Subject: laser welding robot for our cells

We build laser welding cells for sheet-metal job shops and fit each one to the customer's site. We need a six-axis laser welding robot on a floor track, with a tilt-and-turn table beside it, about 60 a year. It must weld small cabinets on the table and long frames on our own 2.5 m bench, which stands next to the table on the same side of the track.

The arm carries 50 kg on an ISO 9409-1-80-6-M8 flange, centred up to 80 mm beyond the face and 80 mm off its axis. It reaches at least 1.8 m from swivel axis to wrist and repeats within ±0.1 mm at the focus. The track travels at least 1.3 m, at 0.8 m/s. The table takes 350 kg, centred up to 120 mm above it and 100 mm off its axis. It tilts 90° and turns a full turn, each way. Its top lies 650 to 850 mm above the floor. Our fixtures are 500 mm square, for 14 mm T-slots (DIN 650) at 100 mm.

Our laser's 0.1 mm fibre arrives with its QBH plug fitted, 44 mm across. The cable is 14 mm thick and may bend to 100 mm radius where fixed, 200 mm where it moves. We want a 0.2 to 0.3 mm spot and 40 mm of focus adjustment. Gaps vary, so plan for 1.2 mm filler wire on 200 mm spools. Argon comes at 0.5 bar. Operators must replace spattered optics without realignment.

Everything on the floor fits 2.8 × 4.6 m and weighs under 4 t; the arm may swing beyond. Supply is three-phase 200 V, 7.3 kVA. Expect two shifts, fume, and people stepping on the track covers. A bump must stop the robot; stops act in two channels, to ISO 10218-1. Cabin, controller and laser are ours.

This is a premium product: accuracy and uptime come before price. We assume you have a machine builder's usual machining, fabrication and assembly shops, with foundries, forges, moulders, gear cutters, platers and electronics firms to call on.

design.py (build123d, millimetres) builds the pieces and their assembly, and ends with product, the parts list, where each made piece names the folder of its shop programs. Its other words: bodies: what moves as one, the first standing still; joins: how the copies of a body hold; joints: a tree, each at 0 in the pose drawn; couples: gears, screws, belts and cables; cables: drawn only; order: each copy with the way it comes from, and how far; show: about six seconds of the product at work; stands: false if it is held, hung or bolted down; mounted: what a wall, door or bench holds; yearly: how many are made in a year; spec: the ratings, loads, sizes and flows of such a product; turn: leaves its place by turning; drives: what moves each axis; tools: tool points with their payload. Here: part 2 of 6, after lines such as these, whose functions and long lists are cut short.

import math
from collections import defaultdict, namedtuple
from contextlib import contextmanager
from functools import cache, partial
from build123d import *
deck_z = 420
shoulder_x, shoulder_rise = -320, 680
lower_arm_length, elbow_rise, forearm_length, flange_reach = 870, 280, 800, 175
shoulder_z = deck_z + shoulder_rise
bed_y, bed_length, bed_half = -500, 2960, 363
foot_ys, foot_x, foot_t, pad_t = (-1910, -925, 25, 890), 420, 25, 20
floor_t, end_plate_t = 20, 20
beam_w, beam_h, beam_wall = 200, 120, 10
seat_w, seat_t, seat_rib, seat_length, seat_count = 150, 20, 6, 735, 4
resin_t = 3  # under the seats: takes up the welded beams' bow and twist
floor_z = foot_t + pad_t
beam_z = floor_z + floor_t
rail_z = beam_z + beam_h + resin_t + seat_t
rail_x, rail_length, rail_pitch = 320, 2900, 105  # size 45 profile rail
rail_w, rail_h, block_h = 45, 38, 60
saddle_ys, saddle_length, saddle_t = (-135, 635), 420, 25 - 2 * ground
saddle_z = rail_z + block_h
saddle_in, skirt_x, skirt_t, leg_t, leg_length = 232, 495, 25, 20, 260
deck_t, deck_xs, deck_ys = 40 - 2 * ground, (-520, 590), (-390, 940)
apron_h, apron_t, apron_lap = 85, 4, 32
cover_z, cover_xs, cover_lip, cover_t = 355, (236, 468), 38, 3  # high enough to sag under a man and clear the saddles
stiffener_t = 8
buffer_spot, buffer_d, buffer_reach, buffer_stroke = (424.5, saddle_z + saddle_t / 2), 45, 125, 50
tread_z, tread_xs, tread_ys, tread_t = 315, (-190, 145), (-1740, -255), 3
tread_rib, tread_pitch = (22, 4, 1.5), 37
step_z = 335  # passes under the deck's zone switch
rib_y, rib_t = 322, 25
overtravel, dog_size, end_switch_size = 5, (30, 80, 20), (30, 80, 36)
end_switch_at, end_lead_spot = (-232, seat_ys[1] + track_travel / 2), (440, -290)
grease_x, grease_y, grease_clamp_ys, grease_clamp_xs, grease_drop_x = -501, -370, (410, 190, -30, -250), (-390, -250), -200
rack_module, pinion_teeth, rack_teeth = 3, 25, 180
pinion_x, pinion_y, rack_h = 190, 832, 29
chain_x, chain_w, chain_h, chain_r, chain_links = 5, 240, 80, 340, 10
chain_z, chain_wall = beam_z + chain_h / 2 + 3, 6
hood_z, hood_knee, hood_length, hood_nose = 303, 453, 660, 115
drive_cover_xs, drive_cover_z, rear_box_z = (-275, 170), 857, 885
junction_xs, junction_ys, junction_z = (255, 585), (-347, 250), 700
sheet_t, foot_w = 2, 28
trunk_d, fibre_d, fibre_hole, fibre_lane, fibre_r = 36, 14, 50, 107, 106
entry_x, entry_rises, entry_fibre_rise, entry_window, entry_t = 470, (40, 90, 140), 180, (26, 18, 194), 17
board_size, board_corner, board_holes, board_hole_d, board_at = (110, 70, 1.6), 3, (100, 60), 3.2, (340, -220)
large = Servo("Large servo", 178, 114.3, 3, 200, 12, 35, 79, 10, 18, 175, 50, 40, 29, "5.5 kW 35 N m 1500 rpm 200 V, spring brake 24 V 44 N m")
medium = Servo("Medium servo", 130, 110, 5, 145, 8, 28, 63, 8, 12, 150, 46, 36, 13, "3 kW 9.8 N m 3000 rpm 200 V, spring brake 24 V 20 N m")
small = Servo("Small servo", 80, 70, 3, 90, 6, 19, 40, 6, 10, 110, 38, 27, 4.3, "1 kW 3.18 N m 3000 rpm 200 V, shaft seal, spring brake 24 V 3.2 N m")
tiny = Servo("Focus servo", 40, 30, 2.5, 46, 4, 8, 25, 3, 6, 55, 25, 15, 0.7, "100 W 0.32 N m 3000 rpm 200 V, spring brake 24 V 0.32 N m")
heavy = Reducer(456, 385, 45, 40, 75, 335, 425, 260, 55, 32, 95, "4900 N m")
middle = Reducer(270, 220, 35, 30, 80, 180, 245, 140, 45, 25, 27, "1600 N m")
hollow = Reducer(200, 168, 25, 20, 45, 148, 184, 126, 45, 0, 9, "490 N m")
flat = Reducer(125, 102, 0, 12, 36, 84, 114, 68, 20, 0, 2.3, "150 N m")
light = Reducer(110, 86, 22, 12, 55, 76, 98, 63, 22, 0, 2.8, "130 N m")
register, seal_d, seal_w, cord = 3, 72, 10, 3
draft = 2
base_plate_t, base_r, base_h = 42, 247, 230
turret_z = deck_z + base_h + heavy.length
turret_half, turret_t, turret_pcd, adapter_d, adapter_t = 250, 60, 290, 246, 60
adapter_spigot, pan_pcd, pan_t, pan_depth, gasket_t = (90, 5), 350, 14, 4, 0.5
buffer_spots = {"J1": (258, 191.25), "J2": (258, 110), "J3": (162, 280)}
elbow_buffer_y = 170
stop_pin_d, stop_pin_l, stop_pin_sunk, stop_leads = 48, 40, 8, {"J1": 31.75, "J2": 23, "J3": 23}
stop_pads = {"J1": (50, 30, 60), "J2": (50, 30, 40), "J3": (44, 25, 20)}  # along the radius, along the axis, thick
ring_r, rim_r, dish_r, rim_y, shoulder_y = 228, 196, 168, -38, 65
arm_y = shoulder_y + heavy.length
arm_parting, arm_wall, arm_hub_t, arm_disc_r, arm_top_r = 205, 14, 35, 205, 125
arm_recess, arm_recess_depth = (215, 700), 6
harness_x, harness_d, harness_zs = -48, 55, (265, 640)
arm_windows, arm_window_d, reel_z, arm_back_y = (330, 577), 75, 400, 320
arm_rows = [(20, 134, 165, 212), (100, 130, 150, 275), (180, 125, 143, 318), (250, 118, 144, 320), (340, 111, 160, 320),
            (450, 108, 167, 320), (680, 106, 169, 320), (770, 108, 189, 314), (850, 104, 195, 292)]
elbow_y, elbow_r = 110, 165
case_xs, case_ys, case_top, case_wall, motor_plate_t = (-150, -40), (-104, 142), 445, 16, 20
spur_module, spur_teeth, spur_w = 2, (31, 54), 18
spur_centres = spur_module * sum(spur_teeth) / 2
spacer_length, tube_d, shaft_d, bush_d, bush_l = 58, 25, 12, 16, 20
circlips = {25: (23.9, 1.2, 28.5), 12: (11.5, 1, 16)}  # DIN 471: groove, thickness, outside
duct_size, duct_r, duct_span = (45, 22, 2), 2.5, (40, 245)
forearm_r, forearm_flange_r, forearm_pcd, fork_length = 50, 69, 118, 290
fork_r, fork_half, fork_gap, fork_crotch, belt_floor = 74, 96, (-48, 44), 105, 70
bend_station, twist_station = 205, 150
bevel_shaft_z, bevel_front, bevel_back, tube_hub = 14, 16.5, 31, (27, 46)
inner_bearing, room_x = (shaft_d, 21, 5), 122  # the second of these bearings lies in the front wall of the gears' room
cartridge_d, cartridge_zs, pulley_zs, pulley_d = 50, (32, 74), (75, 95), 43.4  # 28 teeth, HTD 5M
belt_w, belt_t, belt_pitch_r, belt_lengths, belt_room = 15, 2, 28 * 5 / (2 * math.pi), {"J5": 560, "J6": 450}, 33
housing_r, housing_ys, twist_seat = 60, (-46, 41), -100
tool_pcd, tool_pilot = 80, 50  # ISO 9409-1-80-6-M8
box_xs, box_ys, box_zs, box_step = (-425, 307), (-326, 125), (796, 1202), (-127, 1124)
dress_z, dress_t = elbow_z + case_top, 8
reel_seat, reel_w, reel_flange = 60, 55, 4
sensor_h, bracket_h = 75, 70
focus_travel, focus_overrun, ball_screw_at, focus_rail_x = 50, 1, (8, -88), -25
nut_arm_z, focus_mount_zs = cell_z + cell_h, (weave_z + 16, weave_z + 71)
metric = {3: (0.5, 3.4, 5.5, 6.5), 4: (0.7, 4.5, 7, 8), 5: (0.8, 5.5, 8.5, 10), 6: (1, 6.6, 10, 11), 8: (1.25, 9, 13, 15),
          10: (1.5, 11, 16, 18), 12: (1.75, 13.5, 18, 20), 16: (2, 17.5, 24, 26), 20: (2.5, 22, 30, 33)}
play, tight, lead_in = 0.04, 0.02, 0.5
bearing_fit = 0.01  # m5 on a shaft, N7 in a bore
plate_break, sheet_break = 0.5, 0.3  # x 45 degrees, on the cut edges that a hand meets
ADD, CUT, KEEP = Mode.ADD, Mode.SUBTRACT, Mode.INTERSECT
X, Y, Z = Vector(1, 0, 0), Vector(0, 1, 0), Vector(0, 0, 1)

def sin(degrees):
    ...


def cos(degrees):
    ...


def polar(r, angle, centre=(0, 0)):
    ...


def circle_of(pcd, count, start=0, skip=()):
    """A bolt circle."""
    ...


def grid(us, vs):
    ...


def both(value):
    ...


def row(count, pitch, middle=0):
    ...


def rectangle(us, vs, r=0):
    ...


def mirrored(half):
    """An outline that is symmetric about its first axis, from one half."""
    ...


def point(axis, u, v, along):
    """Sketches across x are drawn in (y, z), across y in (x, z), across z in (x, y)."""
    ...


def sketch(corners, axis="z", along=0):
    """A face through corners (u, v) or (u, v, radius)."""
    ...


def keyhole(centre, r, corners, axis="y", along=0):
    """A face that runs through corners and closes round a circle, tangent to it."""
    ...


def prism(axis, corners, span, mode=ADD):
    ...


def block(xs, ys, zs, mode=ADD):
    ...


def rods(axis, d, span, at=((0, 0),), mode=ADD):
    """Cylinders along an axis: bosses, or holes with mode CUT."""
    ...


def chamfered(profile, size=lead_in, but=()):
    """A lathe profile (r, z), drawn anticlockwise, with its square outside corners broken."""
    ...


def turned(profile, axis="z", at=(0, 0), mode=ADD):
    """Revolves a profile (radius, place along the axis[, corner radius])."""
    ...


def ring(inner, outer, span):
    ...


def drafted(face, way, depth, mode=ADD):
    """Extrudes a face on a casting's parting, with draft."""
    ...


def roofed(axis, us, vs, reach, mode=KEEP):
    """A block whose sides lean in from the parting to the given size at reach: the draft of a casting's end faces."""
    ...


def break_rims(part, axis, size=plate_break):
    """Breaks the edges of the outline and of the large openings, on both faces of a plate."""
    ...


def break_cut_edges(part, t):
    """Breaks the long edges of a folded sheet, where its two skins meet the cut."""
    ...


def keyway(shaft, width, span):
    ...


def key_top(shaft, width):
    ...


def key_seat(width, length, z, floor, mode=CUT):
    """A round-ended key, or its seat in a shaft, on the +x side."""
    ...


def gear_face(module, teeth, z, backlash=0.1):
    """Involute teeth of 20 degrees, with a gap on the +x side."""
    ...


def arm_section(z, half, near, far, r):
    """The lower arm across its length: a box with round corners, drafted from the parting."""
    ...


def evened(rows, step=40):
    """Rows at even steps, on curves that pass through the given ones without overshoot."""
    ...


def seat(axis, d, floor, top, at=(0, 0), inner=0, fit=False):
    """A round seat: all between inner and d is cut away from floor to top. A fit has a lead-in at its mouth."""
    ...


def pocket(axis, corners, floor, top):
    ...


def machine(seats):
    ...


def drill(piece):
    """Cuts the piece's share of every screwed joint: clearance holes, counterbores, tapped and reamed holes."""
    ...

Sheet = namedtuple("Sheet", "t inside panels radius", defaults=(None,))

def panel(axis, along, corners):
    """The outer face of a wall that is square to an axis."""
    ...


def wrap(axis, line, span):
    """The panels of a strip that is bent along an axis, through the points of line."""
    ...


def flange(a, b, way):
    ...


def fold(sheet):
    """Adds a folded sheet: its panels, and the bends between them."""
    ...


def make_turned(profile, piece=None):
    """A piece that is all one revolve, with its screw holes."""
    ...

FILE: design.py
def make_wire_tip():
    """z = 0 is its shoulder."""
    return make_turned([(0.7, -wire_tip_l), (1.5, -wire_tip_l), (3, -8), (3, 0), (2.5, 0), (2.5, 5), (1.5, 5), (0.7, 2)])


def make_camera():
    """A C-mount camera: its lens barrel goes into the head along +x."""
    with BuildPart() as camera:
        prism("x", rectangle(both(14.5), both(14.5), 2), (-40, 0))
        rods("x", 25 - 3 * play, (0, 14))
    return camera.part


def make_board_spacer():
    with BuildPart() as spacer:
        rods("z", 3, (-6, 0))
        prism("z", circle_of(5.5 / cos(30), 6), (0, 12))
        drill("Board spacer")
    return spacer.part


def make_shock_sensor():
    r = tool_pilot / 2 - play / 2
    return make_turned([(0, -sensor_h - 6), (r, -sensor_h - 6), (r, -sensor_h), (55, -sensor_h), (55, -45), (52, -43), (52, -38), (57, -36), (57, -8),
                        (53, 0), (r, 0), (r, 6), (0, 6)], "Shock sensor")


def make_focus_rail():
    """Size 12 miniature rail; y = 0 is its base."""
    with BuildPart() as rail:
        prism("z", mini_rail(0), both(50))
        drill("Focus rail")
    return rail.part


def mini_rail(gap):
    side = [(6, 1 * bool(gap)), (6, -4), (5, -5), (5, -6), (6, -7), (6, -8 - gap)]
    return [(s * (x + gap), y) for s in (1, -1) for x, y in side[::s]]


def make_focus_carriage():
    with BuildPart() as carriage:
        block(both(13.5), (-mini_guide_h, -3), both(22.7))
        prism("z", mini_rail(0.03), both(23), CUT)
        drill("Focus carriage")
    return carriage.part


# The nut's body, ends and hole circle; the support's flange, its height, the pilot's height and the hole circle
mini_guide_h, ball_nut_size, support_size = 13, (19, -5, 23, 28), (36, 9, 14, 40)
screw_end_z = focus_mount_zs[1] - tiny.shaft_l - 1


def make_ball_screw():
    """With its stop collars, the inner rings and lock nut of its support, and a flat for the coupling; z = 0 lies under the focus mount."""
    run, top = focus_travel / 2 + focus_overrun, screw_end_z - focus_mount_zs[0]
    low, high = (nut_arm_z - focus_mount_zs[0] + end + way * run for end, way in zip(ball_nut_size[1:3], (-1, 1)))
    with BuildPart() as screw:
        turned([(0, low - 4), (8, low - 4), (8, low), (5, low), (5, high), (8, high), (8, high + 4), (5, high + 4), (5, -4), (8, -4), (8, 10), (5, 10),
                (5, 15), (7, 15), (7, 19), (3, 19), (3, top), (0, top)])
        block((-4, -2.5), both(3), (20, top), CUT)
    return screw.part


def make_ball_nut():
    """z = 0 is the face of its flange."""
    d, low, high, _ = ball_nut_size
    with BuildPart() as nut:
        turned([(5.05, low), (18, low), (18, 0), (d / 2, 0), (d / 2, high), (5.05, high)])
        block(both(18), both(11.5), (low, high), KEEP)
        drill("Ball nut")
    return nut.part


def make_screw_support():
    square, t, pilot_h, _ = support_size
    with BuildPart() as support:
        prism("z", rectangle(both(square / 2), both(square / 2), 3), (-t, 0))
        rods("z", tiny.pilot - play, (0, pilot_h))
        rods("z", 10.1, (-t, pilot_h), mode=CUT)
        rods("z", 16.1, (-4.05, 10.05), mode=CUT)
        drill("Screw support")
    return support.part


def make_focus_coupling():
    """The screw's end goes in below z = 0, the motor's shaft above."""
    with BuildPart() as coupling:
        turned([(3 + play / 2, -9), (10, -9), (10, 16), ((tiny.shaft + play) / 2, 16), ((tiny.shaft + play) / 2, 0), (3 + play / 2, 0)])
        keyway(tiny.shaft, tiny.key, (0, 16))
        drill("Focus coupling")
    return coupling.part


def make_elbow_fitting():
    with BuildPart() as fitting:
        rods("z", 10, (-7, 0))
        prism("z", circle_of(14 / cos(30), 6), (0, 6))
        rods("z", 12, (6, 22))
        rods("y", 11, (0, 20), [(0, 15)])
        rods("z", 5, (-7, 18), mode=CUT)
        rods("y", 4, (0, 20), [(0, 15)], CUT)
    return fitting.part


# ======================================================================== Track

def make_plate(piece, axis, corners, span, windows=(), bores=(), dressed=False):
    """A flat plate: its outline, windows, plain bores (diameter, places) and screw holes. A dressed one has its edges broken by hand after cutting."""
    with BuildPart() as plate:
        prism(axis, corners, span)
        for window in windows:
            prism(axis, window, span, CUT)
        for d, spots in bores:
            rods(axis, d, span, spots, CUT)
        if dressed:
            break_rims(plate, axis, plate_break if span[1] - span[0] > 12 else sheet_break)
        drill(piece)
    return plate.part


def make_folded(piece, sheet, windows=(), bores=(), dressed=False):
    """A folded sheet: windows are (axis, outline, span), bores (axis, diameter, span, places). A dressed one has its blank's edges broken."""
    with BuildPart() as part:
        fold(sheet)
        for window in windows:
            prism(*window, CUT)
        if dressed:
            break_cut_edges(part, sheet.t)
        for bore in bores:
            rods(*bore, CUT)
        drill(piece)
    return part.part


floor_hole_y = -760  # lets the positioner's cables out


def make_bed_floor():
    return make_plate("Bed floor", "z", rectangle(both(bed_half), both(bed_length / 2)), (0, floor_t), bores=[(100, [(0, floor_hole_y - bed_y)])],
                      dressed=True)


beam_r = 15


def make_bed_beam():
    with BuildPart() as beam:
        for wall, mode in ((0, ADD), (beam_wall, CUT)):
            prism("y", rectangle(both(beam_w / 2 - wall), both(beam_h / 2 - wall), beam_r - wall), both(bed_length / 2), mode)
        drill("Bed beam")
    return beam.part


# The rib is the reference shoulder of the rail on one side and of the rack on the other; x = 0 is the rail's middle
seat_xs = (bed_half - seat_w - rail_x, bed_half - rail_x)
rib_xs = (pinion_x + rack_module * (pinion_teeth / 2 - 1) + rack_h - rail_x, -rail_w / 2)
seat_half = seat_length / 2 - 0.5
seat_jacks = grid((-95, 12), both(2.5 * rail_pitch))


def make_rail_seat(piece="Rail seat"):
    # The bed is longer than the mill, so its seats are milled in sections. Each is set on four jack screws to within 0.03 of a master straightedge,
    # resin is poured under it, and its screws are tightened when that has cured
    with BuildPart() as section:
        block(seat_xs, both(seat_half), (-seat_t, 0))
        block(rib_xs, both(seat_half), (0, seat_rib))
        drill(piece)
    return section.part


def make_rack_seat():
    return make_rail_seat("Rack seat")


def make_seat_resin():
    """Fills the gap between a seat and the flat of its beam."""
    return make_plate("Seat resin", "z", rectangle((seat_xs[0], seat_xs[1] - beam_r), both(seat_half)), (-seat_t - resin_t, -seat_t), bores=[(10.2, seat_jacks)])


def make_end_dog():
    """Damps the overtravel switch from 5 past an end of the stroke until the buffers have closed."""
    return make_plate("End dog", "z", rectangle(both(dog_size[0] / 2), both(dog_size[1] / 2)), (0, dog_size[2]))


def make_end_plate():
    """Closes a beam and carries a side cover and a buffer; the guide blocks slide on through its mouth."""
    inner, top, mouth = bed_half - beam_w, cover_z - cover_t, saddle_z + 7
    left, right = cover_xs[0] + 7, cover_xs[1] - 7
    outline = [(inner, floor_z), (bed_half, floor_z), (bed_half, 110), (right, 170), (right, top), (left, top), (left, mouth), (rail_x + 68, mouth, 6),
               (rail_x + 68, rail_z, 6), (inner, rail_z)]
    return make_plate("End plate", "y", outline, both(end_plate_t / 2), bores=[(buffer_d + 0.5, [buffer_spot])])


def tread_post(half, foot):
    left, right, top = tread_xs[0] + 10, tread_xs[1] - 10, tread_z - tread_t
    return [(-half, foot), (half, foot), (half, 165), (right, 195), (right, top), (left, top), (left, 205), (-half, 190)]


def make_cross_plate():
    """Ties the beams and carries the tread plate; the chain runs through its arch."""
    left, right = row(2, chain_w + 2 * chain_wall + 8, chain_x)
    arch = [(left, beam_z), (left, chain_z + 54, 10), (right, chain_z + 54, 10), (right, beam_z)]
    outline = tread_post(bed_half - beam_w, beam_z)
    return make_plate("Cross plate", "y", [outline[0], *arch, *outline[1:]], both(7.5))


connector_spots, fibre_inlet = grid((-105, 0, 105), [145]), (95, 255)


def make_connector_plate():
    return make_plate("Connector plate", "y", tread_post(200, beam_z), (-5, 0), [rectangle((x - 17.5, x + 17.5), (z - 56, z + 56), 5)
        for x, z in connector_spots], [(fibre_hole, [fibre_inlet])])


def make_foot_plate():
    return make_plate("Foot plate", "z", rectangle(both(130), both(105), 8), (0, foot_t), bores=[(18, grid([100], both(75)))])


def make_foot_pad():
    return make_plate("Foot pad", "z", rectangle((-120, 45), both(85), 5), (0, pad_t))


cover_bracket_x, cover_bracket_l, cover_bolt_ys = 432, 130, (45, 105)


def make_cover_bracket():
    """Welded to an end plate, it bears the outer edge of a side cover."""
    return make_plate("Cover bracket", "z", rectangle(both(16), (0, cover_bracket_l)), (-20, 0))


def make_foot_gusset():
    return make_plate("Foot gusset", "y", [(0, 0), (92, 0), (92, 12), (20, 122), (0, 122)], both(7.5))


lid_ys, lid_size = (-1025, -40), (190, 220)
cover_half = (cover_xs[1] - cover_xs[0]) / 2
side_cover = Sheet(cover_t, (0, 0, -20), [wrap("y", line, both(bed_length / 2 + end_plate_t))[0] for line in (
    [(-cover_half, 0), (cover_half, 0)], [(-cover_half, 0), (-cover_half, -cover_lip)], [(cover_half, 0), (cover_half, -cover_lip)])])


def make_side_cover():
    return make_folded("Side cover", side_cover, [("z", rectangle(both(70), (y - 85, y + 85), 10), (-cover_t, 0)) for y in lid_ys], dressed=True)


def make_cover_stiffener():
    """Stitch welded inside each lip, so that a side cover bears a man."""
    return make_plate("Cover stiffener", "x", rectangle(both(bed_length / 2 - 2), (-cover_lip, -cover_t)), both(stiffener_t / 2))


guard_x, guard_length, guard_zs = rail_x + 72, 2 * seat_length - 4, (rail_z - 27, saddle_z - 4)
guard_line = [(bed_half, guard_zs[0]), (bed_half, rail_z + 4), (guard_x, rail_z + 4), (guard_x, guard_zs[1])]
rail_guard = Sheet(sheet_t, (guard_x, 0, rail_z - 10), [wrap("y", guard_line, both(guard_length / 2))[k] for k in (1, 0, 2)])


def make_rail_guard():
    return make_folded("Rail guard", rail_guard)


def make_inspection_lid():
    return make_plate("Inspection lid", "z", rectangle(both(lid_size[0] / 2), both(lid_size[1] / 2), 8), (0, 1.5))


def channel(xs, ys, lip, t):
    return Sheet(t, (sum(xs) / 2, sum(ys) / 2, -lip / 2), [wrap("y", line, ys)[0]
                                                           for line in ([(xs[0], 0), (xs[1], 0)], *([(x, 0), (x, -lip)] for x in xs))])


bed_ends = (bed_y - bed_length / 2 - end_plate_t, bed_y + bed_length / 2 + end_plate_t)
tread_plate = channel(tread_xs, (bed_ends[0] - 5, tread_ys[1]), 22, tread_t)
tread_step = channel((tread_xs[0] + 7, tread_xs[1] - 7), (bed_ends[0], tread_ys[0]), step_z - tread_z, tread_t)


def chequer(ys):
    """Where the ribs of a tread lie, and at what angle."""
    xs, ys = row(7, tread_pitch, sum(tread_xs) / 2), row(int((ys[1] - ys[0]) / tread_pitch), tread_pitch, sum(ys) / 2)
    return [(x, y, 45 * (-1) ** (i + j)) for i, x in enumerate(xs) for j, y in enumerate(ys)]


tread_ribs = {"Tread plate": chequer((tread_ys[0] + 5, tread_ys[1] - 5)), "Tread step": chequer((bed_ends[0] + 10, tread_ys[0] - 10))}


def make_tread(piece, sheet):
    length, width, h = tread_rib
    rib = Solid.make_loft([sketch(rectangle(both(length / 2 + h - z), both(width / 2 + h - z)), "z", z).outer_wire() for z in (0, h)], ruled=True)
    with BuildPart() as tread:
        fold(sheet)
        for z, mode in ((0, ADD), (-tread_t, CUT)):
            add([rib.moved(Pos(x, y, z) * Rot(Z=angle)) for x, y, angle in tread_ribs[piece]], mode=mode, clean=False)
        drill(piece)
    return tread.part


def make_tread_plate():
    return make_tread("Tread plate", tread_plate)


def make_tread_step():
    return make_tread("Tread step", tread_step)


def make_limit_cam():
    return make_plate("Limit cam", "x", [(-300, 0), (300, 0), (300, 3), (260, 20), (-260, 20), (-300, 3)], both(6), dressed=True)


hood_half = bed_half + sheet_t
hood_wall = [(end_plate_t, 50), (end_plate_t, 108), (-6, 108), (-6, hood_z), (-hood_knee, hood_z), (-hood_length, hood_nose), (-hood_length, 15),
             (-25, 15), (-25, 50)]
hood_top = wrap("x", hood_wall[3:7], both(hood_half))
end_hood = Sheet(sheet_t, (0, -200, 100), [*hood_top, *(panel("x", x, hood_wall) for x in both(hood_half))])


def make_end_hood():
    return make_folded("End hood", end_hood, [("y", rectangle(both(60), (5, 60), 12), (-hood_length, sheet_t - hood_length))],
                       [("z", 8, (hood_z - 3, hood_z + 1), grid([0], (-25, -225)))], dressed=True)


# ======================================================================== Carriage

def make_saddle():
    """Reaches under the side cover; a leg stands on its tongue and a hanger on its outer edge."""
    tongue, half = leg_length / 2 + 10, saddle_length / 2
    outline = mirrored([(saddle_in - leg_t, tongue), (saddle_in, tongue), (saddle_in, half), (skirt_x, half)])
    return make_plate("Saddle", "z", [(x - rail_x, y) for x, y in outline], (0, saddle_t))


deck_under = deck_z - deck_t
leg_h, leg_x, leg_screws = deck_under - saddle_z - saddle_t, saddle_in - leg_t / 2, leg_length - 40


def make_deck():
    return make_plate("Deck", "z", rectangle(deck_xs, deck_ys, 6), (-deck_t, 0), bores=[(132, [(pinion_x, pinion_y)]), (8, [(grease_drop_x, grease_y)]),
                                                                                     (16, [end_lead_spot])], dressed=True)


apron_half = (saddle_ys[1] - saddle_ys[0] - saddle_length) / 2
apron_angle = Sheet(sheet_t, (10, 10, 0), [wrap("z", line, both(apron_h / 2 - 4))[0] for line in ([(0, 0), (0, apron_lap)], [(0, 0), (skirt_t, 0)])])


def make_apron():
    """Closes the gap under the deck between two skirts."""
    return make_plate("Apron", "x", rectangle(both(apron_half - 1), both(apron_h / 2), 3), (-apron_t, 0))


def make_apron_angle():
    return make_folded("Apron angle", apron_angle)


def make_hanger():
    return make_plate("Hanger", "x", rectangle(both(saddle_length / 2), (-leg_h, 0)), both(leg_t / 2))


def make_deck_leg():
    return make_plate("Deck leg", "x", rectangle(both(leg_length / 2), (-leg_h, 0)), both(leg_t / 2))


def make_skirt():
    return make_plate("Skirt", "x", rectangle(both(saddle_length / 2), (-155, 0), 3), both(skirt_t / 2))


def make_deck_bracket():
    return make_plate("Deck bracket", "y", rectangle((0, 70), (-155, deck_t), 3), (-10, 0))


def make_deck_rib():
    return make_plate("Deck rib", "y", [(-485, 0), (junction_xs[0], 0), (junction_xs[0], 160), (-395, 160), (-485, 70)], both(rib_t / 2))


# hub is (diameter, span); fit is how much wider the bore is than its shaft
Gear = namedtuple("Gear", "module teeth span hub bore fit key")
gears = {"Track pinion": Gear(rack_module, pinion_teeth, (0, rack_h), None, 40, tight, 12),
         "J4 wheel": Gear(spur_module, spur_teeth[1], (0, spur_w), None, hollow.input, -2.5 * tight, 8),
         "J5 wheel": Gear(spur_module, spur_teeth[1], (0, spur_w), None, tube_d, -2 * tight, 6),
         "J4 pinion": Gear(spur_module, spur_teeth[0], (36, 56), (36, (0, 36)), small.shaft, play, small.key),
         "J5 pinion": Gear(spur_module, spur_teeth[0], (14, 34), (36, (0, 14)), small.shaft, play, small.key)}
quench_r = 0.5


def gear_hub(g):
    return [(g.hub[0] / 2, g.hub[1][0]), (g.hub[0] / 2, g.span[0] - 1), (g.hub[0] / 2 + 1, g.span[0])]


def gear_keyway(g):
    """How far the keyway reaches from the axis."""
    return key_top(g.bore, g.key) + 0.4


def make_gear(piece):
    """A spur gear with a keyed bore."""
    g = gears[piece]
    r, low, high = (g.bore + g.fit) / 2, g.hub[1][0] if g.hub else g.span[0], g.span[1]
    with BuildPart() as gear:
        extrude(gear_face(g.module, g.teeth, g.span[0]), amount=high - g.span[0], dir=Z)
        if g.hub:
            turned([(0, low), *gear_hub(g), (0, g.span[0])])
        turned([(0, low), (r + lead_in, low), (r, low + lead_in), (r, high - lead_in), (r + lead_in, high), (0, high)], mode=CUT)
        prism("z", rectangle((0, gear_keyway(g)), both((g.key + play) / 2), quench_r), (low, high), CUT)
        drill(piece)
    return gear.part


chain_top = chain_z + 2 * chain_r
chain_post_h = chain_top - chain_h / 2 - deck_z
chain_post = Sheet(5, (0, 30, chain_post_h - 30), wrap("x", [(0, chain_post_h), (0, 5)], both(90))
                   + wrap("x", [(0, chain_post_h), (85, chain_post_h)], both(90)) + wrap("x", [(0, 5), (-60, 5)], both(90)))


def make_chain_post():
    return make_folded("Chain post", chain_post)


drive_cover_h, grease_spot = drive_cover_z - deck_z, (470, 40)
drive_cover_line = [(352, sheet_t), (352, 275), (470, 275), (630, drive_cover_h), (920, drive_cover_h), (920, 290), (800, sheet_t)]
drive_cover_roof = Sheet(sheet_t, (0, 700, 200), [wrap("x", drive_cover_line, (drive_cover_xs[0] + sheet_t, drive_cover_xs[1]))[k]
                                                  for k in (3, 2, 1, 0, 4)])
drive_cover_face = Sheet(sheet_t, (0, 700, 200), [panel("x", drive_cover_xs[0], drive_cover_line),
                                                  flange((drive_cover_xs[0], 380, sheet_t), (drive_cover_xs[0], 780, sheet_t), -X * foot_w)])


# Where the face is screwed to the roof: the tab's middle on the roof's outside, and how steep the roof is there
drive_cover_tabs = [(410, 275, 0), (550, (275 + drive_cover_h) / 2, math.degrees(math.atan2(drive_cover_h - 275, 160))), (680, drive_cover_h, 0),
                    (870, drive_cover_h, 0)]


def make_drive_cover_roof():
    return make_folded("Drive cover roof", drive_cover_roof,
                       [("y", rectangle((chain_x - chain_w / 2 - 4, chain_x + chain_w / 2 + 4), (280, chain_post_h + chain_h + 4), 4), (915, 921))],
                       dressed=True)


def make_drive_cover_face():
    return make_folded("Drive cover face", drive_cover_face, bores=[("x", 12, (drive_cover_xs[0] - 1, drive_cover_xs[0] + 3), [grease_spot])], dressed=True)


def box_wall(axis, along, span, h):
    return panel(axis, along, rectangle(span, (sheet_t, h)))


rear_box_xs, rear_box_ys, rear_box_h = (drive_cover_xs[1], 555), (540, 925), rear_box_z - deck_z
entry_xs = row(2, 2 * entry_window[0], entry_x)
rear_box = Sheet(sheet_t, (350, 700, 200), [panel("z", rear_box_h, rectangle(rear_box_xs, rear_box_ys)),
                                            panel("x", rear_box_xs[0], rectangle(rear_box_ys, (330, rear_box_h))),
                                            box_wall("x", rear_box_xs[1], rear_box_ys, rear_box_h),
                                            flange((rear_box_xs[1], 560, sheet_t), (rear_box_xs[1], 905, sheet_t), X * foot_w)])


def make_rear_box():
    return make_folded("Rear box", rear_box, [("x", rectangle((640, 915), (300, 410), 10), (rear_box_xs[0] - 1, rear_box_xs[0] + 3))], dressed=True)


def make_rear_box_end(piece="Rear box end", notch=()):
    xs = (rear_box_xs[0] + sheet_t, rear_box_xs[1] - sheet_t)
    return make_plate(piece, "y", [(xs[0], sheet_t), *notch, (xs[1], sheet_t), (xs[1], rear_box_h - sheet_t, 3), (xs[0], rear_box_h - sheet_t, 3)],
                      (0, sheet_t))


def make_rear_box_front():
    """Its slot is open below, so the box lifts off over the trunks."""
    (left, right), top = entry_xs, entry_window[2]
    return make_rear_box_end("Rear box front", [(left, sheet_t), (left, top, 6), (right, top, 6), (right, sheet_t)])


junction_h, conduit_d, conduit_hole, conduit_xs, conduit_y = junction_z - deck_z, harness_d, 60, (534, 10), -45  # on the carriage, on the turret
swivel_lead_d, swivel_lead_y = 27, conduit_y - 64  # the power lead of J1 and J2, tied to the conduit
switch_lead_spots = grid((420, 378), [32])
hatch_xs, hatch_ys, hatch_lap, fibre_outlet = (286, 470), (-316, 96), 20, (entry_x, 150)
junction_box = Sheet(sheet_t, (400, 0, 100), [
    panel("z", junction_h, rectangle(junction_xs, junction_ys)), *(box_wall("y", y, junction_xs, junction_h) for y in junction_ys),
    *(box_wall("x", x, junction_ys, junction_h) for x in junction_xs),
    *(flange((junction_xs[0] + 20, y, sheet_t), (junction_xs[1] - 20, y, sheet_t), Y * way * foot_w) for y, way in zip(junction_ys, (-1, 1)))])


def make_junction_box():
    vents = [("y", rectangle((x - 15, x + 15), (z - 17, z + 17), 2), (junction_ys[0] - 1, junction_ys[0] + 3))
             for x, z in grid(row(7, 42, sum(junction_xs) / 2), row(4, 48, 152))]
    roof = (junction_h - 3, junction_h + 1)
    windows = [("z", rectangle(hatch_xs, hatch_ys, 10), roof), ("y", rectangle(entry_xs, entry_window[1:], 6), (junction_ys[1] - 3, junction_ys[1] + 1))]
    return make_folded("Junction box", junction_box, vents + windows, [("z", conduit_hole, roof, [(conduit_xs[0], conduit_y)]),
                                                                       ("z", fibre_hole, roof, [fibre_outlet, (conduit_xs[0], swivel_lead_y)]),
                                                                       ("y", 12, (junction_ys[0] - 1, junction_ys[0] + 3), switch_lead_spots)], dressed=True)


def make_junction_lid():
    """Opens over the battery, its board and the distributor's plugs."""
    xs, ys = ((low - hatch_lap, high + hatch_lap) for low, high in (hatch_xs, hatch_ys))
    return make_plate("Junction lid", "z", rectangle(xs, ys, 8), (0, sheet_t))


def make_backup_board():
    return make_plate("Backup board", "z", rectangle(both(board_size[0] / 2), both(board_size[1] / 2), board_corner), (0, board_size[2]),
                      bores=[(board_hole_d, grid(both(board_holes[0] / 2), both(board_holes[1] / 2)))])


# ======================================================================== Arm castings

# The patternmaker's small fillets in the inside corners are left out
stock = 4


def make_casting(piece, skin, room, seats):
    with BuildPart() as casting:
        add(skin)
        add(room, mode=CUT)
        machine(seats)
        drill(piece)
    return casting.part


def motor_seats(axis, s, face, way, at=(0, 0), wall=None):
    """A servo's face and pilot, and the bore of the lip seal under it. way is +1 or -1: where the motor lies."""
    return [seat(axis, 1.36 * s.square, face, face + way * 2 * stock, at), seat(axis, s.pilot, face - way * (s.pilot_h + 1), face, at, fit=True),
            seat(axis, seal_d, face - way * (s.pilot_h + 1 + seal_w), face - way * (s.pilot_h + 1), at, fit=True),
            seat(axis, seal_d - 8, face - way * (wall + 2), face, at)]


def reducer_seats(axis, g, face, way, at=(0, 0), outside=None):
    """The face and pilot for a reducer's case."""
    return [seat(axis, outside or g.flange + 24, face, face + way * 2.5 * stock, at, inner=g.pilot - 50), seat(axis, g.pilot, face - way * 12, face,
        at, inner=g.pilot - 50, fit=True)]


def carrier_seats(axis, g, face, way, outside, at=(0, 0), inner=0, height=3 * stock):
    """The face and register that sit on a reducer's carrier, whose face is at face."""
    return [seat(axis, outside, face + way * register, face + way * (register + height), at, inner=inner),
            seat(axis, g.output, face, face + way * register, at, inner=inner, fit=True)]


base_plan = mirrored([(-270, 0, 500), (-300, 195, 35), (-225, 282, 35), (-20, 255, 600), (180, 285, 35), (250, 205, 35), (250, 0)])[::-1]


@cache
def base_skin():
    with BuildPart() as skin:
        drafted(sketch(base_plan, "z", -stock), Z, base_plate_t + stock)
        turned([(0, 0), (base_r + 3, 0), (base_r + 2, base_plate_t + 4), (base_r - 3, 185, 6), (base_r - 11, 190, 4), (base_r - 13, base_h + stock),
                (0, base_h + stock)])
    return skin.part


@cache
def base_room(past=stock):
    r = heavy.pilot / 2 - stock
    return make_turned([(0, -past), (base_r - 22, -past), (base_r - 26, 160, 12), (r, 182, 6), (r, base_h + past), (0, base_h + past)])


base_seats = [seat("z", 760, 0, -3 * stock, inner=400), *reducer_seats("z", heavy, base_h, 1, outside=500),
              *(seat("z", 22, 14, 0, spot) for spot in grid(both(leg_x), row(2, leg_screws, saddle_ys[0])))]  # the last clear the leg screws' heads


def make_base():
    return make_casting("Base", base_skin(), base_room(), base_seats)


shoulder = (shoulder_x, shoulder_z - turret_z)
shoulder_floor = shoulder_y - heavy.back - register
shoulder_motor_y = shoulder_floor - heavy.wall
turret_plan = [(-322, 0), (-300, -110, 40), (-125, -turret_half - stock, 20), (125, -turret_half - stock, 20), (245, -110, 60), (turret_half + 2, 0),
               (245, 110, 60), (125, turret_half, 60), (-125, turret_half, 60), (-300, 135, 40)]

@cache
def turret_skin():
    neck = [(-312, 50), (-135, 50)]
    with BuildPart() as skin:
        prism("z", turret_plan, (-20, 90))
        prism("x", [(-260, -register - 2), (0, -register - 9), (260, -register - 2), (260, turret_t - 3), (0, turret_t + 4), (-260, turret_t - 3)],
              both(400), KEEP)
        drafted(keyhole(shoulder, ring_r + 3, neck), Y, shoulder_y + stock)
        drafted(keyhole(shoulder, rim_r, [(-300, 45), (-145, 45)]), -Y, -rim_y)
        drafted(sketch([(-290, 40), (-150, 40), (-150, 128, 15), (-300, 128, 15)], "y"), Y, 125)
        drafted(keyhole(shoulder, dish_r, [(-280, 95), (-180, 95)], "y", rim_y), Y, 30, CUT)
        turned([(0, 0), (138, 0), (134, shoulder_motor_y - stock), (0, shoulder_motor_y - stock)], "y", shoulder)
        turned([(0, shoulder_floor), (heavy.pilot / 2 - 7, shoulder_floor, 3), (heavy.pilot / 2 - 4.5, 75), (0, 75)], "y", shoulder, CUT)
    return skin.part


@cache
def turret_room(past=20):
    """The bore for the motor's adapter, a ring under the plate and the hollow in the neck: all open below."""
    with BuildPart() as room:
        rods("z", adapter_d - 4, (-past, turret_t + past))
        turned([(178, -past), (228, -past), (226, 22, 8), (180, 22, 8)])
        prism("y", [(-285, -past), (-182, -past), (-182, 45), (-158, 70), (-140, 250, 8), (-225, 185), (-345, 165, 10), (-285, 70)], (8, 47))
        block((-285, -182), (-20, 8), (-past, 70))
        prism("y", [(-275, -past), (-182, -past), (-182, 45), (-170, 106, 10), (-275, 106, 10)], (47, 103))
    return room.part


turret_faced = 590  # where the underside passes over the stop blocks
turret_seats = [*carrier_seats("z", heavy, 0, -1, turret_faced, inner=200), seat("z", adapter_d + 4, turret_t + 8, -1, inner=200),
                seat("z", stop_pin_d, stop_pin_sunk - register, -register, polar(*buffer_spots["J1"]), fit=True),
                *reducer_seats("y", heavy, shoulder_y, 1, shoulder, heavy.flange + 8)[1:], seat("y", heavy.flange + 8, shoulder_y, 130, shoulder,
                    inner=heavy.pilot - 50),
                *motor_seats("y", large, shoulder_motor_y, -1, shoulder, heavy.wall + 4), pocket("y", rectangle(both(150), (-35, 90), 12),
                    -turret_half, -turret_half - 3 * stock)]


def make_turret():
    return make_casting("Turret", turret_skin(), turret_room(), turret_seats)


elbow_carrier_y = elbow_y + middle.length
arm_top = (0, lower_arm_length)
hub_ports = [(0, 0), (-95, 0), (95, 0)]  # for grease; they also hold the casting on the mill
stop_pin_spots = {"J2": polar(*buffer_spots["J2"]), "J3": polar(*buffer_spots["J3"], arm_top)}
stop_pin_ys = {"J2": arm_y - register, "J3": elbow_buffer_y}  # the faces of their bosses
stop_pin_thread = 26
hub_floors = (arm_y + arm_hub_t + stock, elbow_carrier_y + 30 + stock)


def arm_pocket():
    """The shallow pocket round the windows: its floor follows the arm's near face."""
    with BuildPart() as recess:
        loft([sketch(rectangle(both(100), (120, near + arm_recess_depth)), "z", z) for z, _, near, _ in evened(arm_rows)])
        loft([sketch([(s * (half - lean), z + end * lean, 40) for s, half, z, end in ((-1, 84, arm_recess[0], 1), (1, 84, arm_recess[0], 1),
            (1, 72, arm_recess[1], -1), (-1, 72, arm_recess[1], -1))], "y", y)
              for y, lean in ((125, -4), (190, 6))], mode=KEEP)
    return recess.part


@cache
def arm_skin():
    near, top_near = arm_y - register - stock, elbow_carrier_y - register - stock
    with BuildPart() as skin:
        loft([arm_section(*r, 24) for r in evened(arm_rows)])
        add(arm_pocket(), mode=CUT)
        prism("x", [(215, 0), (215, 85), (300, 90), (300, 0)], both(150), CUT)
        turned([(0, near + 15), (30, near + 15), (36, near), (arm_disc_r - 3, near), (arm_disc_r, arm_parting), (arm_disc_r - 1, 222, 10), (0, 222)],
               "y")
        for spot in hub_ports[1:]:
            turned([(0, near), (16, near), (12, near + 15), (0, near + 15)], "y", spot, CUT)
        turned([(0, top_near + 15), (30, top_near + 15), (36, top_near), (arm_top_r - 1, top_near), (arm_top_r, arm_parting),
                (arm_top_r - 5, 302, 18), (0, 302)], "y", arm_top)
        turned([(0, 310), (56, 310), (52, arm_back_y + 2 + stock), (0, arm_back_y + 2 + stock)], "y", (0, reel_z))
        for z in harness_zs:
            turned([(0, 305), (48, 305), (45, arm_back_y + 2 + stock), (0, arm_back_y + 2 + stock)], "y", (harness_x, z))
        turned([(0, arm_parting), (37, arm_parting), (35, 134), (0, 134)], "y", stop_pin_spots["J2"])
        turned([(0, 195), (36, 195), (34, elbow_buffer_y - 3), (0, elbow_buffer_y - 3)], "y", stop_pin_spots["J3"])
    return skin.part


@cache
def arm_room(past=6):
    rows = [(z, half - arm_wall, near + arm_wall + 4, far - arm_wall - 1) for z, half, near, far in evened(arm_rows) if 50 < z < 820]
    rows = [(z, half, min(near, arm_parting - 5) if z < 730 else arm_parting - 5, far) for z, half, near, far in rows]
    with BuildPart() as room:
        loft([sketch(rectangle(both(half), (max(near, hub_floors[0] + 3) if z < 200 else max(near, hub_floors[1] + 3) if z > 740 else near, far), 14),
                     "z", z) for z, half, near, far in rows], ruled=True)
        for at, r, floor in (((0, 0), 148, hub_floors[0]), (arm_top, 86, hub_floors[1])):
            turned([(0, floor), (r, floor, 4), (r + (arm_back_y + past - floor) * sin(draft), arm_back_y + past), (0, arm_back_y + past)], "y", at)
        for z in arm_windows:
            turned([(0, 146 - past), (arm_window_d / 2 - 1, 146 - past), (arm_window_d / 2 + 1, arm_parting), (0, arm_parting)], "y", (0, z))
        for axis, spot in stop_pin_spots.items():
            y = stop_pin_ys[axis] + stop_pin_sunk + stop_pin_thread
            turned([(0, y - 35), (30, y - 35), (22, y), (0, y)], "y", spot, CUT)
    return room.part


arm_seats = [*carrier_seats("y", heavy, arm_y, -1, 2 * arm_disc_r + 20, inner=56), *carrier_seats("y", middle, elbow_carrier_y, -1, middle.pilot + 12,
    arm_top, 56, 24),
             *(cut for axis, y in stop_pin_ys.items() for cut in (seat("y", 74, y, y - 10, stop_pin_spots[axis]),
                                                                  seat("y", stop_pin_d, y + stop_pin_sunk, y, stop_pin_spots[axis], fit=True))),
             pocket("y", rectangle((harness_x - 57, 65), (harness_zs[0] - 57, harness_zs[1] + 57), 12), arm_back_y + 2, arm_back_y + 12)]


def make_lower_arm():
    return make_casting("Lower arm", arm_skin(), arm_room(), arm_seats)


elbow_motor_y = elbow_y - middle.back - register - middle.wall
case_outline = [(case_ys[0], 182, 45), (0, 176), (case_ys[1], 184, 45), (case_ys[1], case_top + 2, 30), (0, case_top + 5.5),
                (case_ys[0], case_top + 3, 30)]
room_outline = [(case_ys[0] + case_wall, 222, 30), (0, 218), (case_ys[1] - case_wall, 223, 30), (case_ys[1] - case_wall, 414, 30), (0, 419),
                (case_ys[0] + case_wall, 415, 30)]
roll_axis = (0, elbow_rise)


@cache
def elbow_skin():
    top = elbow_y + stock
    with BuildPart() as skin:
        prism("x", case_outline, (case_xs[0] - 20, case_xs[1] + 20))
        roofed("y", (case_xs[0] - 3, case_xs[1] + 3), (100, 500), (case_ys[0] - 1, case_ys[1] + 1))
        turned([(0, -20), (elbow_r - 1, -20, 5), (elbow_r, 0), (elbow_r - 1, 18, 4), (151, 24, 6), (middle.flange / 2 + 4, top), (0, top)], "y")
        neck = sketch([(-146, 215), (-132, 70), (70, 70), (70, 140), (-46, 172, 20), (-46, 215)], "y")
        drafted(neck, Y, 102)
        drafted(neck, -Y, 17)
        turned([(0, -25), (133, -25), (118, elbow_motor_y - stock, 8), (0, elbow_motor_y - stock)], "y", mode=CUT)
        turned([(0, elbow_y - middle.back - register), (middle.pilot / 2 - 5, elbow_y - middle.back - register, 2), (middle.pilot / 2 - 3, top + 1),
                (0, top + 1)], "y", mode=CUT)
    return skin.part


@cache
def elbow_room(past=12):
    with BuildPart() as room:
        prism("x", room_outline, (case_xs[0] + 24, case_xs[1] + past))
        rods("x", hollow.pilot - 7, (case_xs[0] - past, case_xs[0] + 28), [roll_axis])
        prism("y", [(case_xs[0] + 26, 230), (-116, 75, 6), (-88, 108), (-38, 136, 5), (-62, 165), (-62, 230)], (2, 84))
        prism("x", [(-66, 230), (-66, 204, 10), (10, 198), (10, 230)], (case_xs[0] + 26, -62))  # keeps the floor as thin as the walls that feed it
    return room.part


case_region = rectangle((case_ys[0] - 12, case_ys[1] + 12), (168, case_top + 22), 12)
elbow_seats = [*reducer_seats("y", middle, elbow_y, 1), *motor_seats("y", medium, elbow_motor_y, -1, wall=middle.wall + stock),
               pocket("x", case_region, case_xs[0], case_xs[0] - 3 * stock), reducer_seats("x", hollow, case_xs[0], -1, roll_axis)[1],
               pocket("x", case_region, case_xs[1], case_xs[1] + 3 * stock),
               pocket("z", rectangle((case_xs[0] - 20, case_xs[1] + 20), (case_ys[0] - 12, case_ys[1] + 12), 12), case_top, case_top + 3 * stock)]


def make_elbow_housing():
    return make_casting("Elbow housing", elbow_skin(), elbow_room(), elbow_seats)


# The forearm tube lies along z: 0 is the J4 carrier's face.
forearm_end = forearm_length - fork_length + case_xs[0] - hollow.length
forearm_spigot, tube_bearing = 68, (tube_d, 37, 7)
tube_flanges = ((78, -register, 17), (forearm_flange_r, forearm_end - 18, forearm_end))  # radius, from, to
tube_waist = [(forearm_r + 5, 17), (forearm_r + 5, 60), (forearm_r, 75), (forearm_r - 3, 213), (forearm_r + 5, 217), (forearm_r + 5, 231),
              (forearm_r - 2, 235),
              (forearm_r, forearm_end - 26), (forearm_r, forearm_end - 18)]
tube_core = [(16.5, forearm_end - 14), (38, forearm_end - 30), (38, 0)]
tube_nose = [(forearm_spigot / 2 - play / 2, forearm_end), (forearm_spigot / 2 - play / 2, forearm_end + 5),
             ((tube_bearing[1] - bearing_fit) / 2, forearm_end + 5),
             ((tube_bearing[1] - bearing_fit) / 2, forearm_end - 2), (tube_core[0][0], forearm_end - 2)]
tube_register = [(hollow.output / 2, 0), (hollow.output / 2, -register)]
(near_r, near_from, near_to), (far_r, far_from, far_to) = tube_flanges
forearm_profile = chamfered([(near_r, near_from), (near_r, near_to), *tube_waist, (far_r, far_from), (far_r, far_to), *tube_nose, *tube_core,
                             *tube_register],
                            but=[(near_r, near_to), (far_r, far_from), tube_core[-1], tube_nose[-1]])


def make_forearm_tube():
    return make_turned(forearm_profile, "Forearm tube")


def make_forearm_duct():
    w, h, wall = duct_size
    with BuildPart() as duct:
        for inset, mode in ((0, ADD), (wall, CUT)):
            prism("z", rectangle(both(h / 2 - inset), both(w / 2 - inset), duct_r - inset), duct_span, mode)
        drill("Forearm duct")
    return duct.part


def fork_face(y, inset=0, end=262):
    """The wrist fork from the side."""
    r, neck = fork_r - inset, 38 - inset
    x = math.sqrt(r * r - neck * neck)
    run = [point("y", u, v, y) for u, v in mirrored([(x, neck), (128 + inset / 4, neck), (178 + inset / 4, 64 - inset), (end, 64 - inset)])]
    return Face(Wire([*(Edge.make_line(a, b) for a, b in zip(run, run[1:])), Edge.make_three_point_arc(run[-1], point("y", -r, 0, y), run[0])]))


@cache
def fork_skin():
    with BuildPart() as skin:
        extrude(fork_face(-120, end=270), amount=240, dir=Y)
        turned([(0, -90), (135, -90), (135, 215), (118, 243, 30), (66, 268), (0, 268)], "x", mode=KEEP)
        rods("x", 2 * forearm_flange_r + 2, (258, fork_length + 12))
        roofed("z", (-90, fork_length + 3), both(fork_half + 3), both(fork_r + 1))
        gap = sketch(rectangle((-100, fork_crotch - 5), (fork_gap[0] + 6, fork_gap[1] - 6), 10), "z", 0)
        loft([sketch(rectangle((-100, fork_crotch - 3), (fork_gap[0] + 3, fork_gap[1] - 3), 10), "z", -80), gap,
              sketch(rectangle((-100, fork_crotch - 3), (fork_gap[0] + 3, fork_gap[1] - 3), 10), "z", 80)], ruled=True, mode=CUT)
    return skin.part


def belt_pocket(station, inset=0):
    r = belt_room - inset
    return rectangle((-r, station + r), both(r), r)


fork_region, trunnion_bearing = rectangle((-90, 275), both(90), 12), (cartridge_d, 65, 7)
fork_seats = [pocket("y", fork_region, fork_half, fork_half + 3 * stock), pocket("y", belt_pocket(bend_station), belt_floor, fork_half),
              seat("y", flat.flange + 1, fork_gap[1] + 18, fork_half), seat("y", flat.pilot, fork_gap[1] - 8, fork_gap[1] + 18, fit=True),
              seat("y", cartridge_d - 2 * tight, 0, belt_floor, (bend_station, 0), fit=True),
              pocket("y", fork_region, -fork_half, -fork_half - 3 * stock), pocket("y", belt_pocket(twist_station), -belt_floor, -fork_half),
              seat("y", 76, -belt_floor, -fork_half), seat("y", trunnion_bearing[1] - bearing_fit, 7 - belt_floor, -belt_floor, fit=True),
              seat("y", 61, fork_gap[0] + 8, -belt_floor),
              seat("y", cartridge_d - 2 * tight, 0, -belt_floor, (twist_station, 0), fit=True),
              *(pocket("z", rectangle((-110, fork_crotch), fork_gap, 12), -way, way * 80) for way in (1, -1)),
              seat("x", 165, fork_length, fork_length + 3 * stock), seat("x", forearm_spigot, fork_length - 6, fork_length, fit=True),
              seat("x", 48, twist_station + 5, fork_length)]


@cache
def fork_room():
    """Round the bevel gears."""
    with BuildPart() as room:
        prism("y", mirrored([(room_x, 22, 6), (138, 26), (186, 48, 10), (255, 40, 10)]), both(44))
    return room.part


def make_wrist_fork():
    with BuildPart() as fork:
        add(fork_skin())
        add(fork_room(), mode=CUT)
        machine(fork_seats)
        # Where the milled cheeks and the gap run out of the cast skin, the edges are broken by hand
        ears = [face for face in fork.faces().filter_by(Plane.XZ) if face.bounding_box().min.X < 1 - fork_r]
        rims = [edge for face in ears for edge in face.outer_wire().edges()]
        chamfer([edge for edge in rims if abs(edge.center().Z) > 1 or edge.geom_type != GeomType.LINE], sheet_break)
        drill("Wrist fork")
    return fork.part


@cache
def housing_skin():
    with BuildPart() as skin:
        prism("y", [(-housing_r, -80, 8), (housing_r, -80, 8), (housing_r, housing_r, housing_r), (-housing_r, housing_r, housing_r)], both(70))
        roofed("x", (housing_ys[0] - 2, housing_ys[1] + 2), (-78, 80), both(housing_r + 1))
        turned([(0, twist_seat - 10), (light.flange / 2 + 2, twist_seat - 10), (light.flange / 2 + 2, -79), (38, -70), (0, -70)])
        roofed("x", both(80), (twist_seat - 3, 80), both(housing_r + 1))
    return skin.part


bend_carrier_y = housing_ys[1] - register
housing_seats = [pocket("y", rectangle(both(85), (-83, 75), 12), housing_ys[1], housing_ys[1] + 18),
                 seat("y", flat.output, bend_carrier_y, housing_ys[1], fit=True),
                 pocket("y", rectangle(both(85), (-83, 75), 12), housing_ys[0], housing_ys[0] - 14),
                 seat("y", cartridge_d - 2 * tight, 0, housing_ys[0], fit=True),
                 seat("z", 140, twist_seat, twist_seat - 3 * stock), seat("z", light.pilot, twist_seat + light.back + 2, twist_seat, fit=True),
                 seat("z", 58, 4 - cartridge_zs[1], twist_seat), seat("z", cartridge_d - 2 * tight, -8, 4 - cartridge_zs[1], fit=True)]


@cache
def housing_room(past=10):
    with BuildPart() as room:
        rods("y", cartridge_d - 6, (housing_ys[0] - past, 22))
        rods("z", cartridge_d - 8, (twist_seat - past, 0))
    return room.part


def make_wrist_housing():
    return make_casting("Wrist housing", housing_skin(), housing_room(), housing_seats)


# ======================================================================== Arm: turned, milled and folded pieces

# The J1 motor's seat and the bevel gears' bearing sleeves
spigot_r = (adapter_spigot[0] - play / 2) / 2
adapter_profile = chamfered([(32, -adapter_spigot[1]), (spigot_r, -adapter_spigot[1]), (spigot_r, 0), (adapter_d / 2, 0), (adapter_d / 2, adapter_t),
                             (large.pilot / 2, adapter_t), (large.pilot / 2, adapter_t - 4), (seal_d / 2, adapter_t - 4),
                             (seal_d / 2, adapter_t - 4 - seal_w), (32, adapter_t - 4 - seal_w)])
pan_rim = (heavy.output / 2 + 1, pan_pcd / 2 + 7.5)
pan_profile = chamfered([(0, -pan_t), (pan_rim[1], -pan_t), (pan_rim[1], 0), (pan_rim[0], 0), (pan_rim[0], -pan_depth), (0, -pan_depth)])
cartridge_bore, cartridge_seat = 10.5, 12 - bearing_fit / 2
cartridge_profile = chamfered([(cartridge_seat, cartridge_zs[0]), ((cartridge_d + bearing_fit) / 2, cartridge_zs[0]),
                               ((cartridge_d + bearing_fit) / 2, belt_floor), (27.5, belt_floor),
                               (27.5, cartridge_zs[1]), (cartridge_seat, cartridge_zs[1]), (cartridge_seat, cartridge_zs[1] - 6),
                               (cartridge_bore, cartridge_zs[1] - 6),
                               (cartridge_bore, cartridge_zs[0] + 6), (cartridge_seat, cartridge_zs[0] + 6)])
flange_t = flange_reach + twist_seat - light.length
tool_flange_profile = chamfered([(0, -flange_t + 7), (tool_pilot / 2, -flange_t + 7), (tool_pilot / 2, -flange_t), (50, -flange_t), (50, register),
                                 (light.output / 2, register), (light.output / 2, 0), (0, 0)])
spindle_l = reel_seat + reel_w + 2  # the cap squeezes the felt washer by 0.5
spindle_profile = chamfered([(0, 0), (48, 0), (48, 10), (28, 10), (28, reel_seat), (25, reel_seat), (25, spindle_l), (0, spindle_l)])
reel_cap_profile = chamfered(ring(9, 70, (0, 6)))


def make_motor_adapter():
    return make_turned(adapter_profile, "Motor adapter")


def make_grease_pan():
    """Closes the J1 reducer below."""
    return make_turned(pan_profile, "Grease pan")


# A stop block lies along x, on the flange of its reducer's case: half its outline, and its thickness
def nose_angle(axis):
    """Half the angle of a block's nose: its flanks lie along radii, square to the pin's way."""
    return stop_leads[axis] - math.degrees(math.asin((stop_pads[axis][2] + stop_pin_d / 2) / buffer_spots[axis][0]))


def stop_outline(axis, inner, outer, spread):
    """A foot that follows the flange for spread degrees each way, and a nose that backs the pad."""
    nose, tip = nose_angle(axis), buffer_spots[axis][0] + stop_pads[axis][0] / 2 + 4
    return [(inner / cos(spread), 0, inner), polar(inner, spread), (*polar(outer, spread), 4), polar(outer, (spread + nose) / 2),
            (*polar(outer - 3, nose), 3), (*polar(tip, nose), 3)]


stop_blocks = {**{axis: (stop_outline(axis, 194, 232, 28), stop_pads[axis][1]) for axis in ("J1", "J2")},
               "J3": (stop_outline("J3", 111.5, 137, 38), stop_pads["J3"][1])}
# Diameter, length of the shear pin and of the diamond pin, and their angle from the block's middle. The blow is 120 kN at J1 and J2, and 50 kN at J3
shear_pins = {**dict.fromkeys(("J1", "J2"), (16, 50, 50, 22.5)), "J3": (12, 45, 30, 30)}
shear_fit = (0.025, 0.012)  # the hole is reamed P7, this much under; the m6 pin is this much over
stop_pin_r, stop_pin_grip = (stop_pin_d - play) / 2, 20
stop_pin_profile = chamfered([(metric[20][1] / 2, 0), (stop_pin_r, 0), (stop_pin_r, stop_pin_l), (metric[20][3] / 2, stop_pin_l),
                              (metric[20][3] / 2, stop_pin_grip), (metric[20][1] / 2, stop_pin_grip)], but=[(metric[20][1] / 2, stop_pin_grip)])


def make_stop_pin():
    return make_turned(stop_pin_profile)


def make_stop_pad(axis):
    """z = 0 lies on the block's nose."""
    length, w, h = stop_pads[axis]
    with BuildPart() as pad:
        prism("z", rectangle(both(length / 2), both(w / 2), 4), (0, h))
        rods("z", 8, (-10, 0))
    return pad.part


def make_stop_block(axis):
    half, t = stop_blocks[axis]
    return make_plate(f"{axis} stop", "z", mirrored(half), (0, t))


def make_cartridge():
    """Carries a bevel's shaft in two ball bearings; z = 0 is the bevel's apex."""
    return make_turned(cartridge_profile)


def make_tool_flange():
    return make_turned(tool_flange_profile, "Tool flange")


def make_reel_spindle():
    return make_turned(spindle_profile, "Reel spindle")


def make_reel_cap():
    return make_turned(reel_cap_profile)


# diameter, bore, length, key width, floor of its seat, key length, where the keys lie, where circlips bear and to which side
Shaft = namedtuple("Shaft", "d bore length key floor key_length keys clips")
tube_x, inner_x, circlip_x = case_xs[1] + 12.5, case_xs[1] + 34, case_xs[1] + 2 + tube_bearing[2]
wheel_x = {"J4": case_xs[1] - 44, "J5": case_xs[1] - 22}
tube_length, inner_gear = forearm_length - bend_station - tube_hub[0] + tube_x, forearm_length - twist_station - bevel_shaft_z + inner_x
nose_bearing_x = room_x - 1 - inner_bearing[2]
inner_length = forearm_length - nose_bearing_x + lead_in + inner_x  # runs on through its bevel's apex, so the gear has a bearing on each side
nose_clip, nose_key = bevel_front - bevel_shaft_z, 10
shafts = {"Bevel shaft": Shaft(shaft_d + bearing_fit, 0, pulley_zs[1] - bevel_shaft_z, 4, 3.5, 12, (nose_key, pulley_zs[1] - bevel_shaft_z - 10),
                               [(nose_clip, -1)]),
          "J5 tube shaft": Shaft(tube_d, 15, tube_length, 6, 11, 16, (25.5, tube_length - 10), [(tube_x - circlip_x, -1), (tube_x - wheel_x["J5"], 1)]),
          "J6 inner shaft": Shaft(shaft_d, 0, inner_length, 4, 3.5, 12, (10, inner_gear - nose_key), [(inner_gear - nose_clip, 1)])}


def shaft_grooves(s):
    groove, t, _ = circlips[round(s.d)]
    return [ring(groove, s.d + 2, sorted((z, z + way * (t + 0.1)))) for z, way in s.clips]


def make_shaft(s):
    r = s.d / 2
    inside = [(s.bore / 2, s.length), (s.bore / 2, bush_l), (bush_d / 2, bush_l), (bush_d / 2, 0)] if s.bore else [(0, s.length), (0, 0)]
    with BuildPart() as shaft:
        turned([(r - lead_in, 0), (r, lead_in), (r, s.length - lead_in), (r - lead_in, s.length), *inside])
        for groove in shaft_grooves(s):
            turned(groove, mode=CUT)
        for z in s.keys:
            key_seat(s.key, s.key_length, z, (s.floor, s.d))
    return shaft.part


def make_milled(piece, axis, corners, span, seats):
    with BuildPart() as part:
        prism(axis, corners, span)
        machine(seats)
        drill(piece)
    return part.part


wrist_motors = {"J4": (0, spur_centres), "J5": (spur_centres, 0)}
motor_plate_outline = rectangle((case_ys[0], case_ys[1]), (198 - elbow_rise, case_top - 2 - elbow_rise), 16)
motor_plate_seats = [*(seat("z", small.pilot, 0, motor_plate_t, at, fit=True) for at in wrist_motors.values()),
                     seat("z", 52, motor_plate_t - 4, motor_plate_t, fit=True),
                     seat("z", 34.5, 0, motor_plate_t), seat("z", tube_bearing[1] - bearing_fit, 2, motor_plate_t - 4, fit=True)]
spacer_outline = rectangle(both(small.square / 2), both(small.square / 2), 6)
spacer_seats = [seat("z", small.pilot, spacer_length - 4, spacer_length, fit=True), seat("z", 40, -register, spacer_length),
                seat("z", 150, 0, -register, inner=52 - 3 * play)]


def make_motor_plate():
    return make_milled("Motor plate", "z", motor_plate_outline, (0, motor_plate_t), motor_plate_seats)


def make_motor_spacer():
    return make_milled("Motor spacer", "z", spacer_outline, (-register, spacer_length), spacer_seats)


def make_wrist_cover():
    with BuildPart() as cover:
        extrude(fork_face(0, 0.5, 242), amount=3, dir=Y)
        drill("Wrist cover")
    return cover.part


box_h, box_low, box_knee, box_in = box_zs[1] - box_zs[0], box_step[1] - box_zs[0], 124, rim_y - 3
box_facet, box_chin = ((117, box_ys[0]), (box_xs[1], -280)), -346
turret_box = Sheet(sheet_t, (0, -100, 200), [
    panel("y", box_ys[0], [(box_chin, 0), (box_facet[0][0], 0), (box_facet[0][0], box_low), (box_step[0], box_low), (box_step[0], box_h),
                           (box_xs[0], box_h), (box_xs[0], box_knee)]),
    *wrap("z", [*box_facet, (box_xs[1], box_ys[1])], (0, box_low)),
    *wrap("y", [(box_xs[0], box_h), (box_xs[0], box_knee), (box_chin, 0)], (box_ys[0], box_in))])
lid_room = 1  # for the scatter of the box's bends, and the paint
lid_near, lid_front, lid_rear = box_ys[0] + sheet_t, box_xs[0] + sheet_t + lid_room, box_xs[1] - sheet_t
turret_lid = Sheet(sheet_t, (0, -100, 200), [
    panel("z", box_low, [(box_step[0], lid_near), (box_facet[0][0] - 0.5, lid_near), (lid_rear, box_facet[1][1] + 1.7, 3),
                         (lid_rear, box_ys[1] - sheet_t), (-80, box_ys[1] - sheet_t), (-80, box_in), (box_step[0], box_in)]),
    panel("x", box_step[0], rectangle((lid_near, box_in), (box_low, box_h))),
    panel("z", box_h, [(box_step[0], lid_near), (box_step[0], box_in), (lid_front, box_in), (lid_front, lid_near, 3)]),
    flange((-80, box_ys[1] - sheet_t, box_low), (lid_rear - 5, box_ys[1] - sheet_t, box_low), -Z * 30)])
rail_level = adapter_t
box_rail = Sheet(4, (0, -290, 0), [panel("z", rail_level, rectangle((-310, 110), (lid_near + 4, -turret_half))),
                                   flange((-100, -turret_half, rail_level), (100, -turret_half, rail_level), -Z * 60),
                                   flange((-310, lid_near + 4, rail_level), (110, lid_near + 4, rail_level), Z * 47)])
post_h = box_step[1] - sheet_t - turret_z - adapter_t
box_post = Sheet(4, (0, 20, post_h - 20), [wrap("x", line, both(30))[0] for line in ([(0, post_h), (0, 4)], [(0, post_h), (46, post_h)],
    [(0, 4), (-24, 4)])])
monitor_stand = Sheet(4, (30, 0, 60), [panel("x", 0, rectangle(both(55), (0, 200))), panel("z", 0, rectangle((0, 70), both(55)))])


monitor_lead_spot, harness_spot = (-200, -280), (185, 66)
fibre_lid_spot, fibre_back_spot, tab_size = (60, 22), (60, box_low - 104), (30, 24, 5)


def make_turret_box():
    return make_folded("Turret box", turret_box, dressed=True)


def make_turret_lid():
    return make_folded("Turret lid", turret_lid, bores=[("z", conduit_hole, (box_low - 3, box_low + 1), [(conduit_xs[1], conduit_y)]),
                                                        ("z", fibre_hole, (box_low - 3, box_low + 1), [fibre_lid_spot, (conduit_xs[1], swivel_lead_y)]),
                                                        ("z", 12, (box_h - 3, box_h + 1), [monitor_lead_spot])])


def make_turret_back():
    return make_plate("Turret back", "y", rectangle((-80, lid_rear), (0, box_low - 4), 3), (-sheet_t, 0),
                      bores=[(70, [harness_spot]), (fibre_hole, [fibre_back_spot])])


def make_box_tab():
    """Welded inside the drive cover's roof, and inside the turret box, which comes off and leaves the lid with its cables standing."""
    w, reach, t = tab_size
    return make_plate("Box tab", "z", [(-w / 2, 0), (w / 2, 0), (w / 2, reach, 4), (-w / 2, reach, 4)], (-t, 0))


def make_box_rail():
    return make_folded("Box rail", box_rail)


def make_box_post():
    return make_folded("Box post", box_post)


def make_monitor_stand():
    return make_folded("Monitor stand", monitor_stand)


fibre_spot, hose_d = (-255, -15), 46
fibre_guide_z, reserve_at, reserve_r = 100, (-190, 2207), 180  # the reserve loop behind the elbow


def make_dress_plate():
    return make_plate("Dress plate", "z", rectangle((case_xs[0], 220), (-140, 138), 10), (0, dress_t),
                      [rectangle((0, 70), (fibre_spot[1] - 35, fibre_spot[1] + 95), 30)], dressed=True)
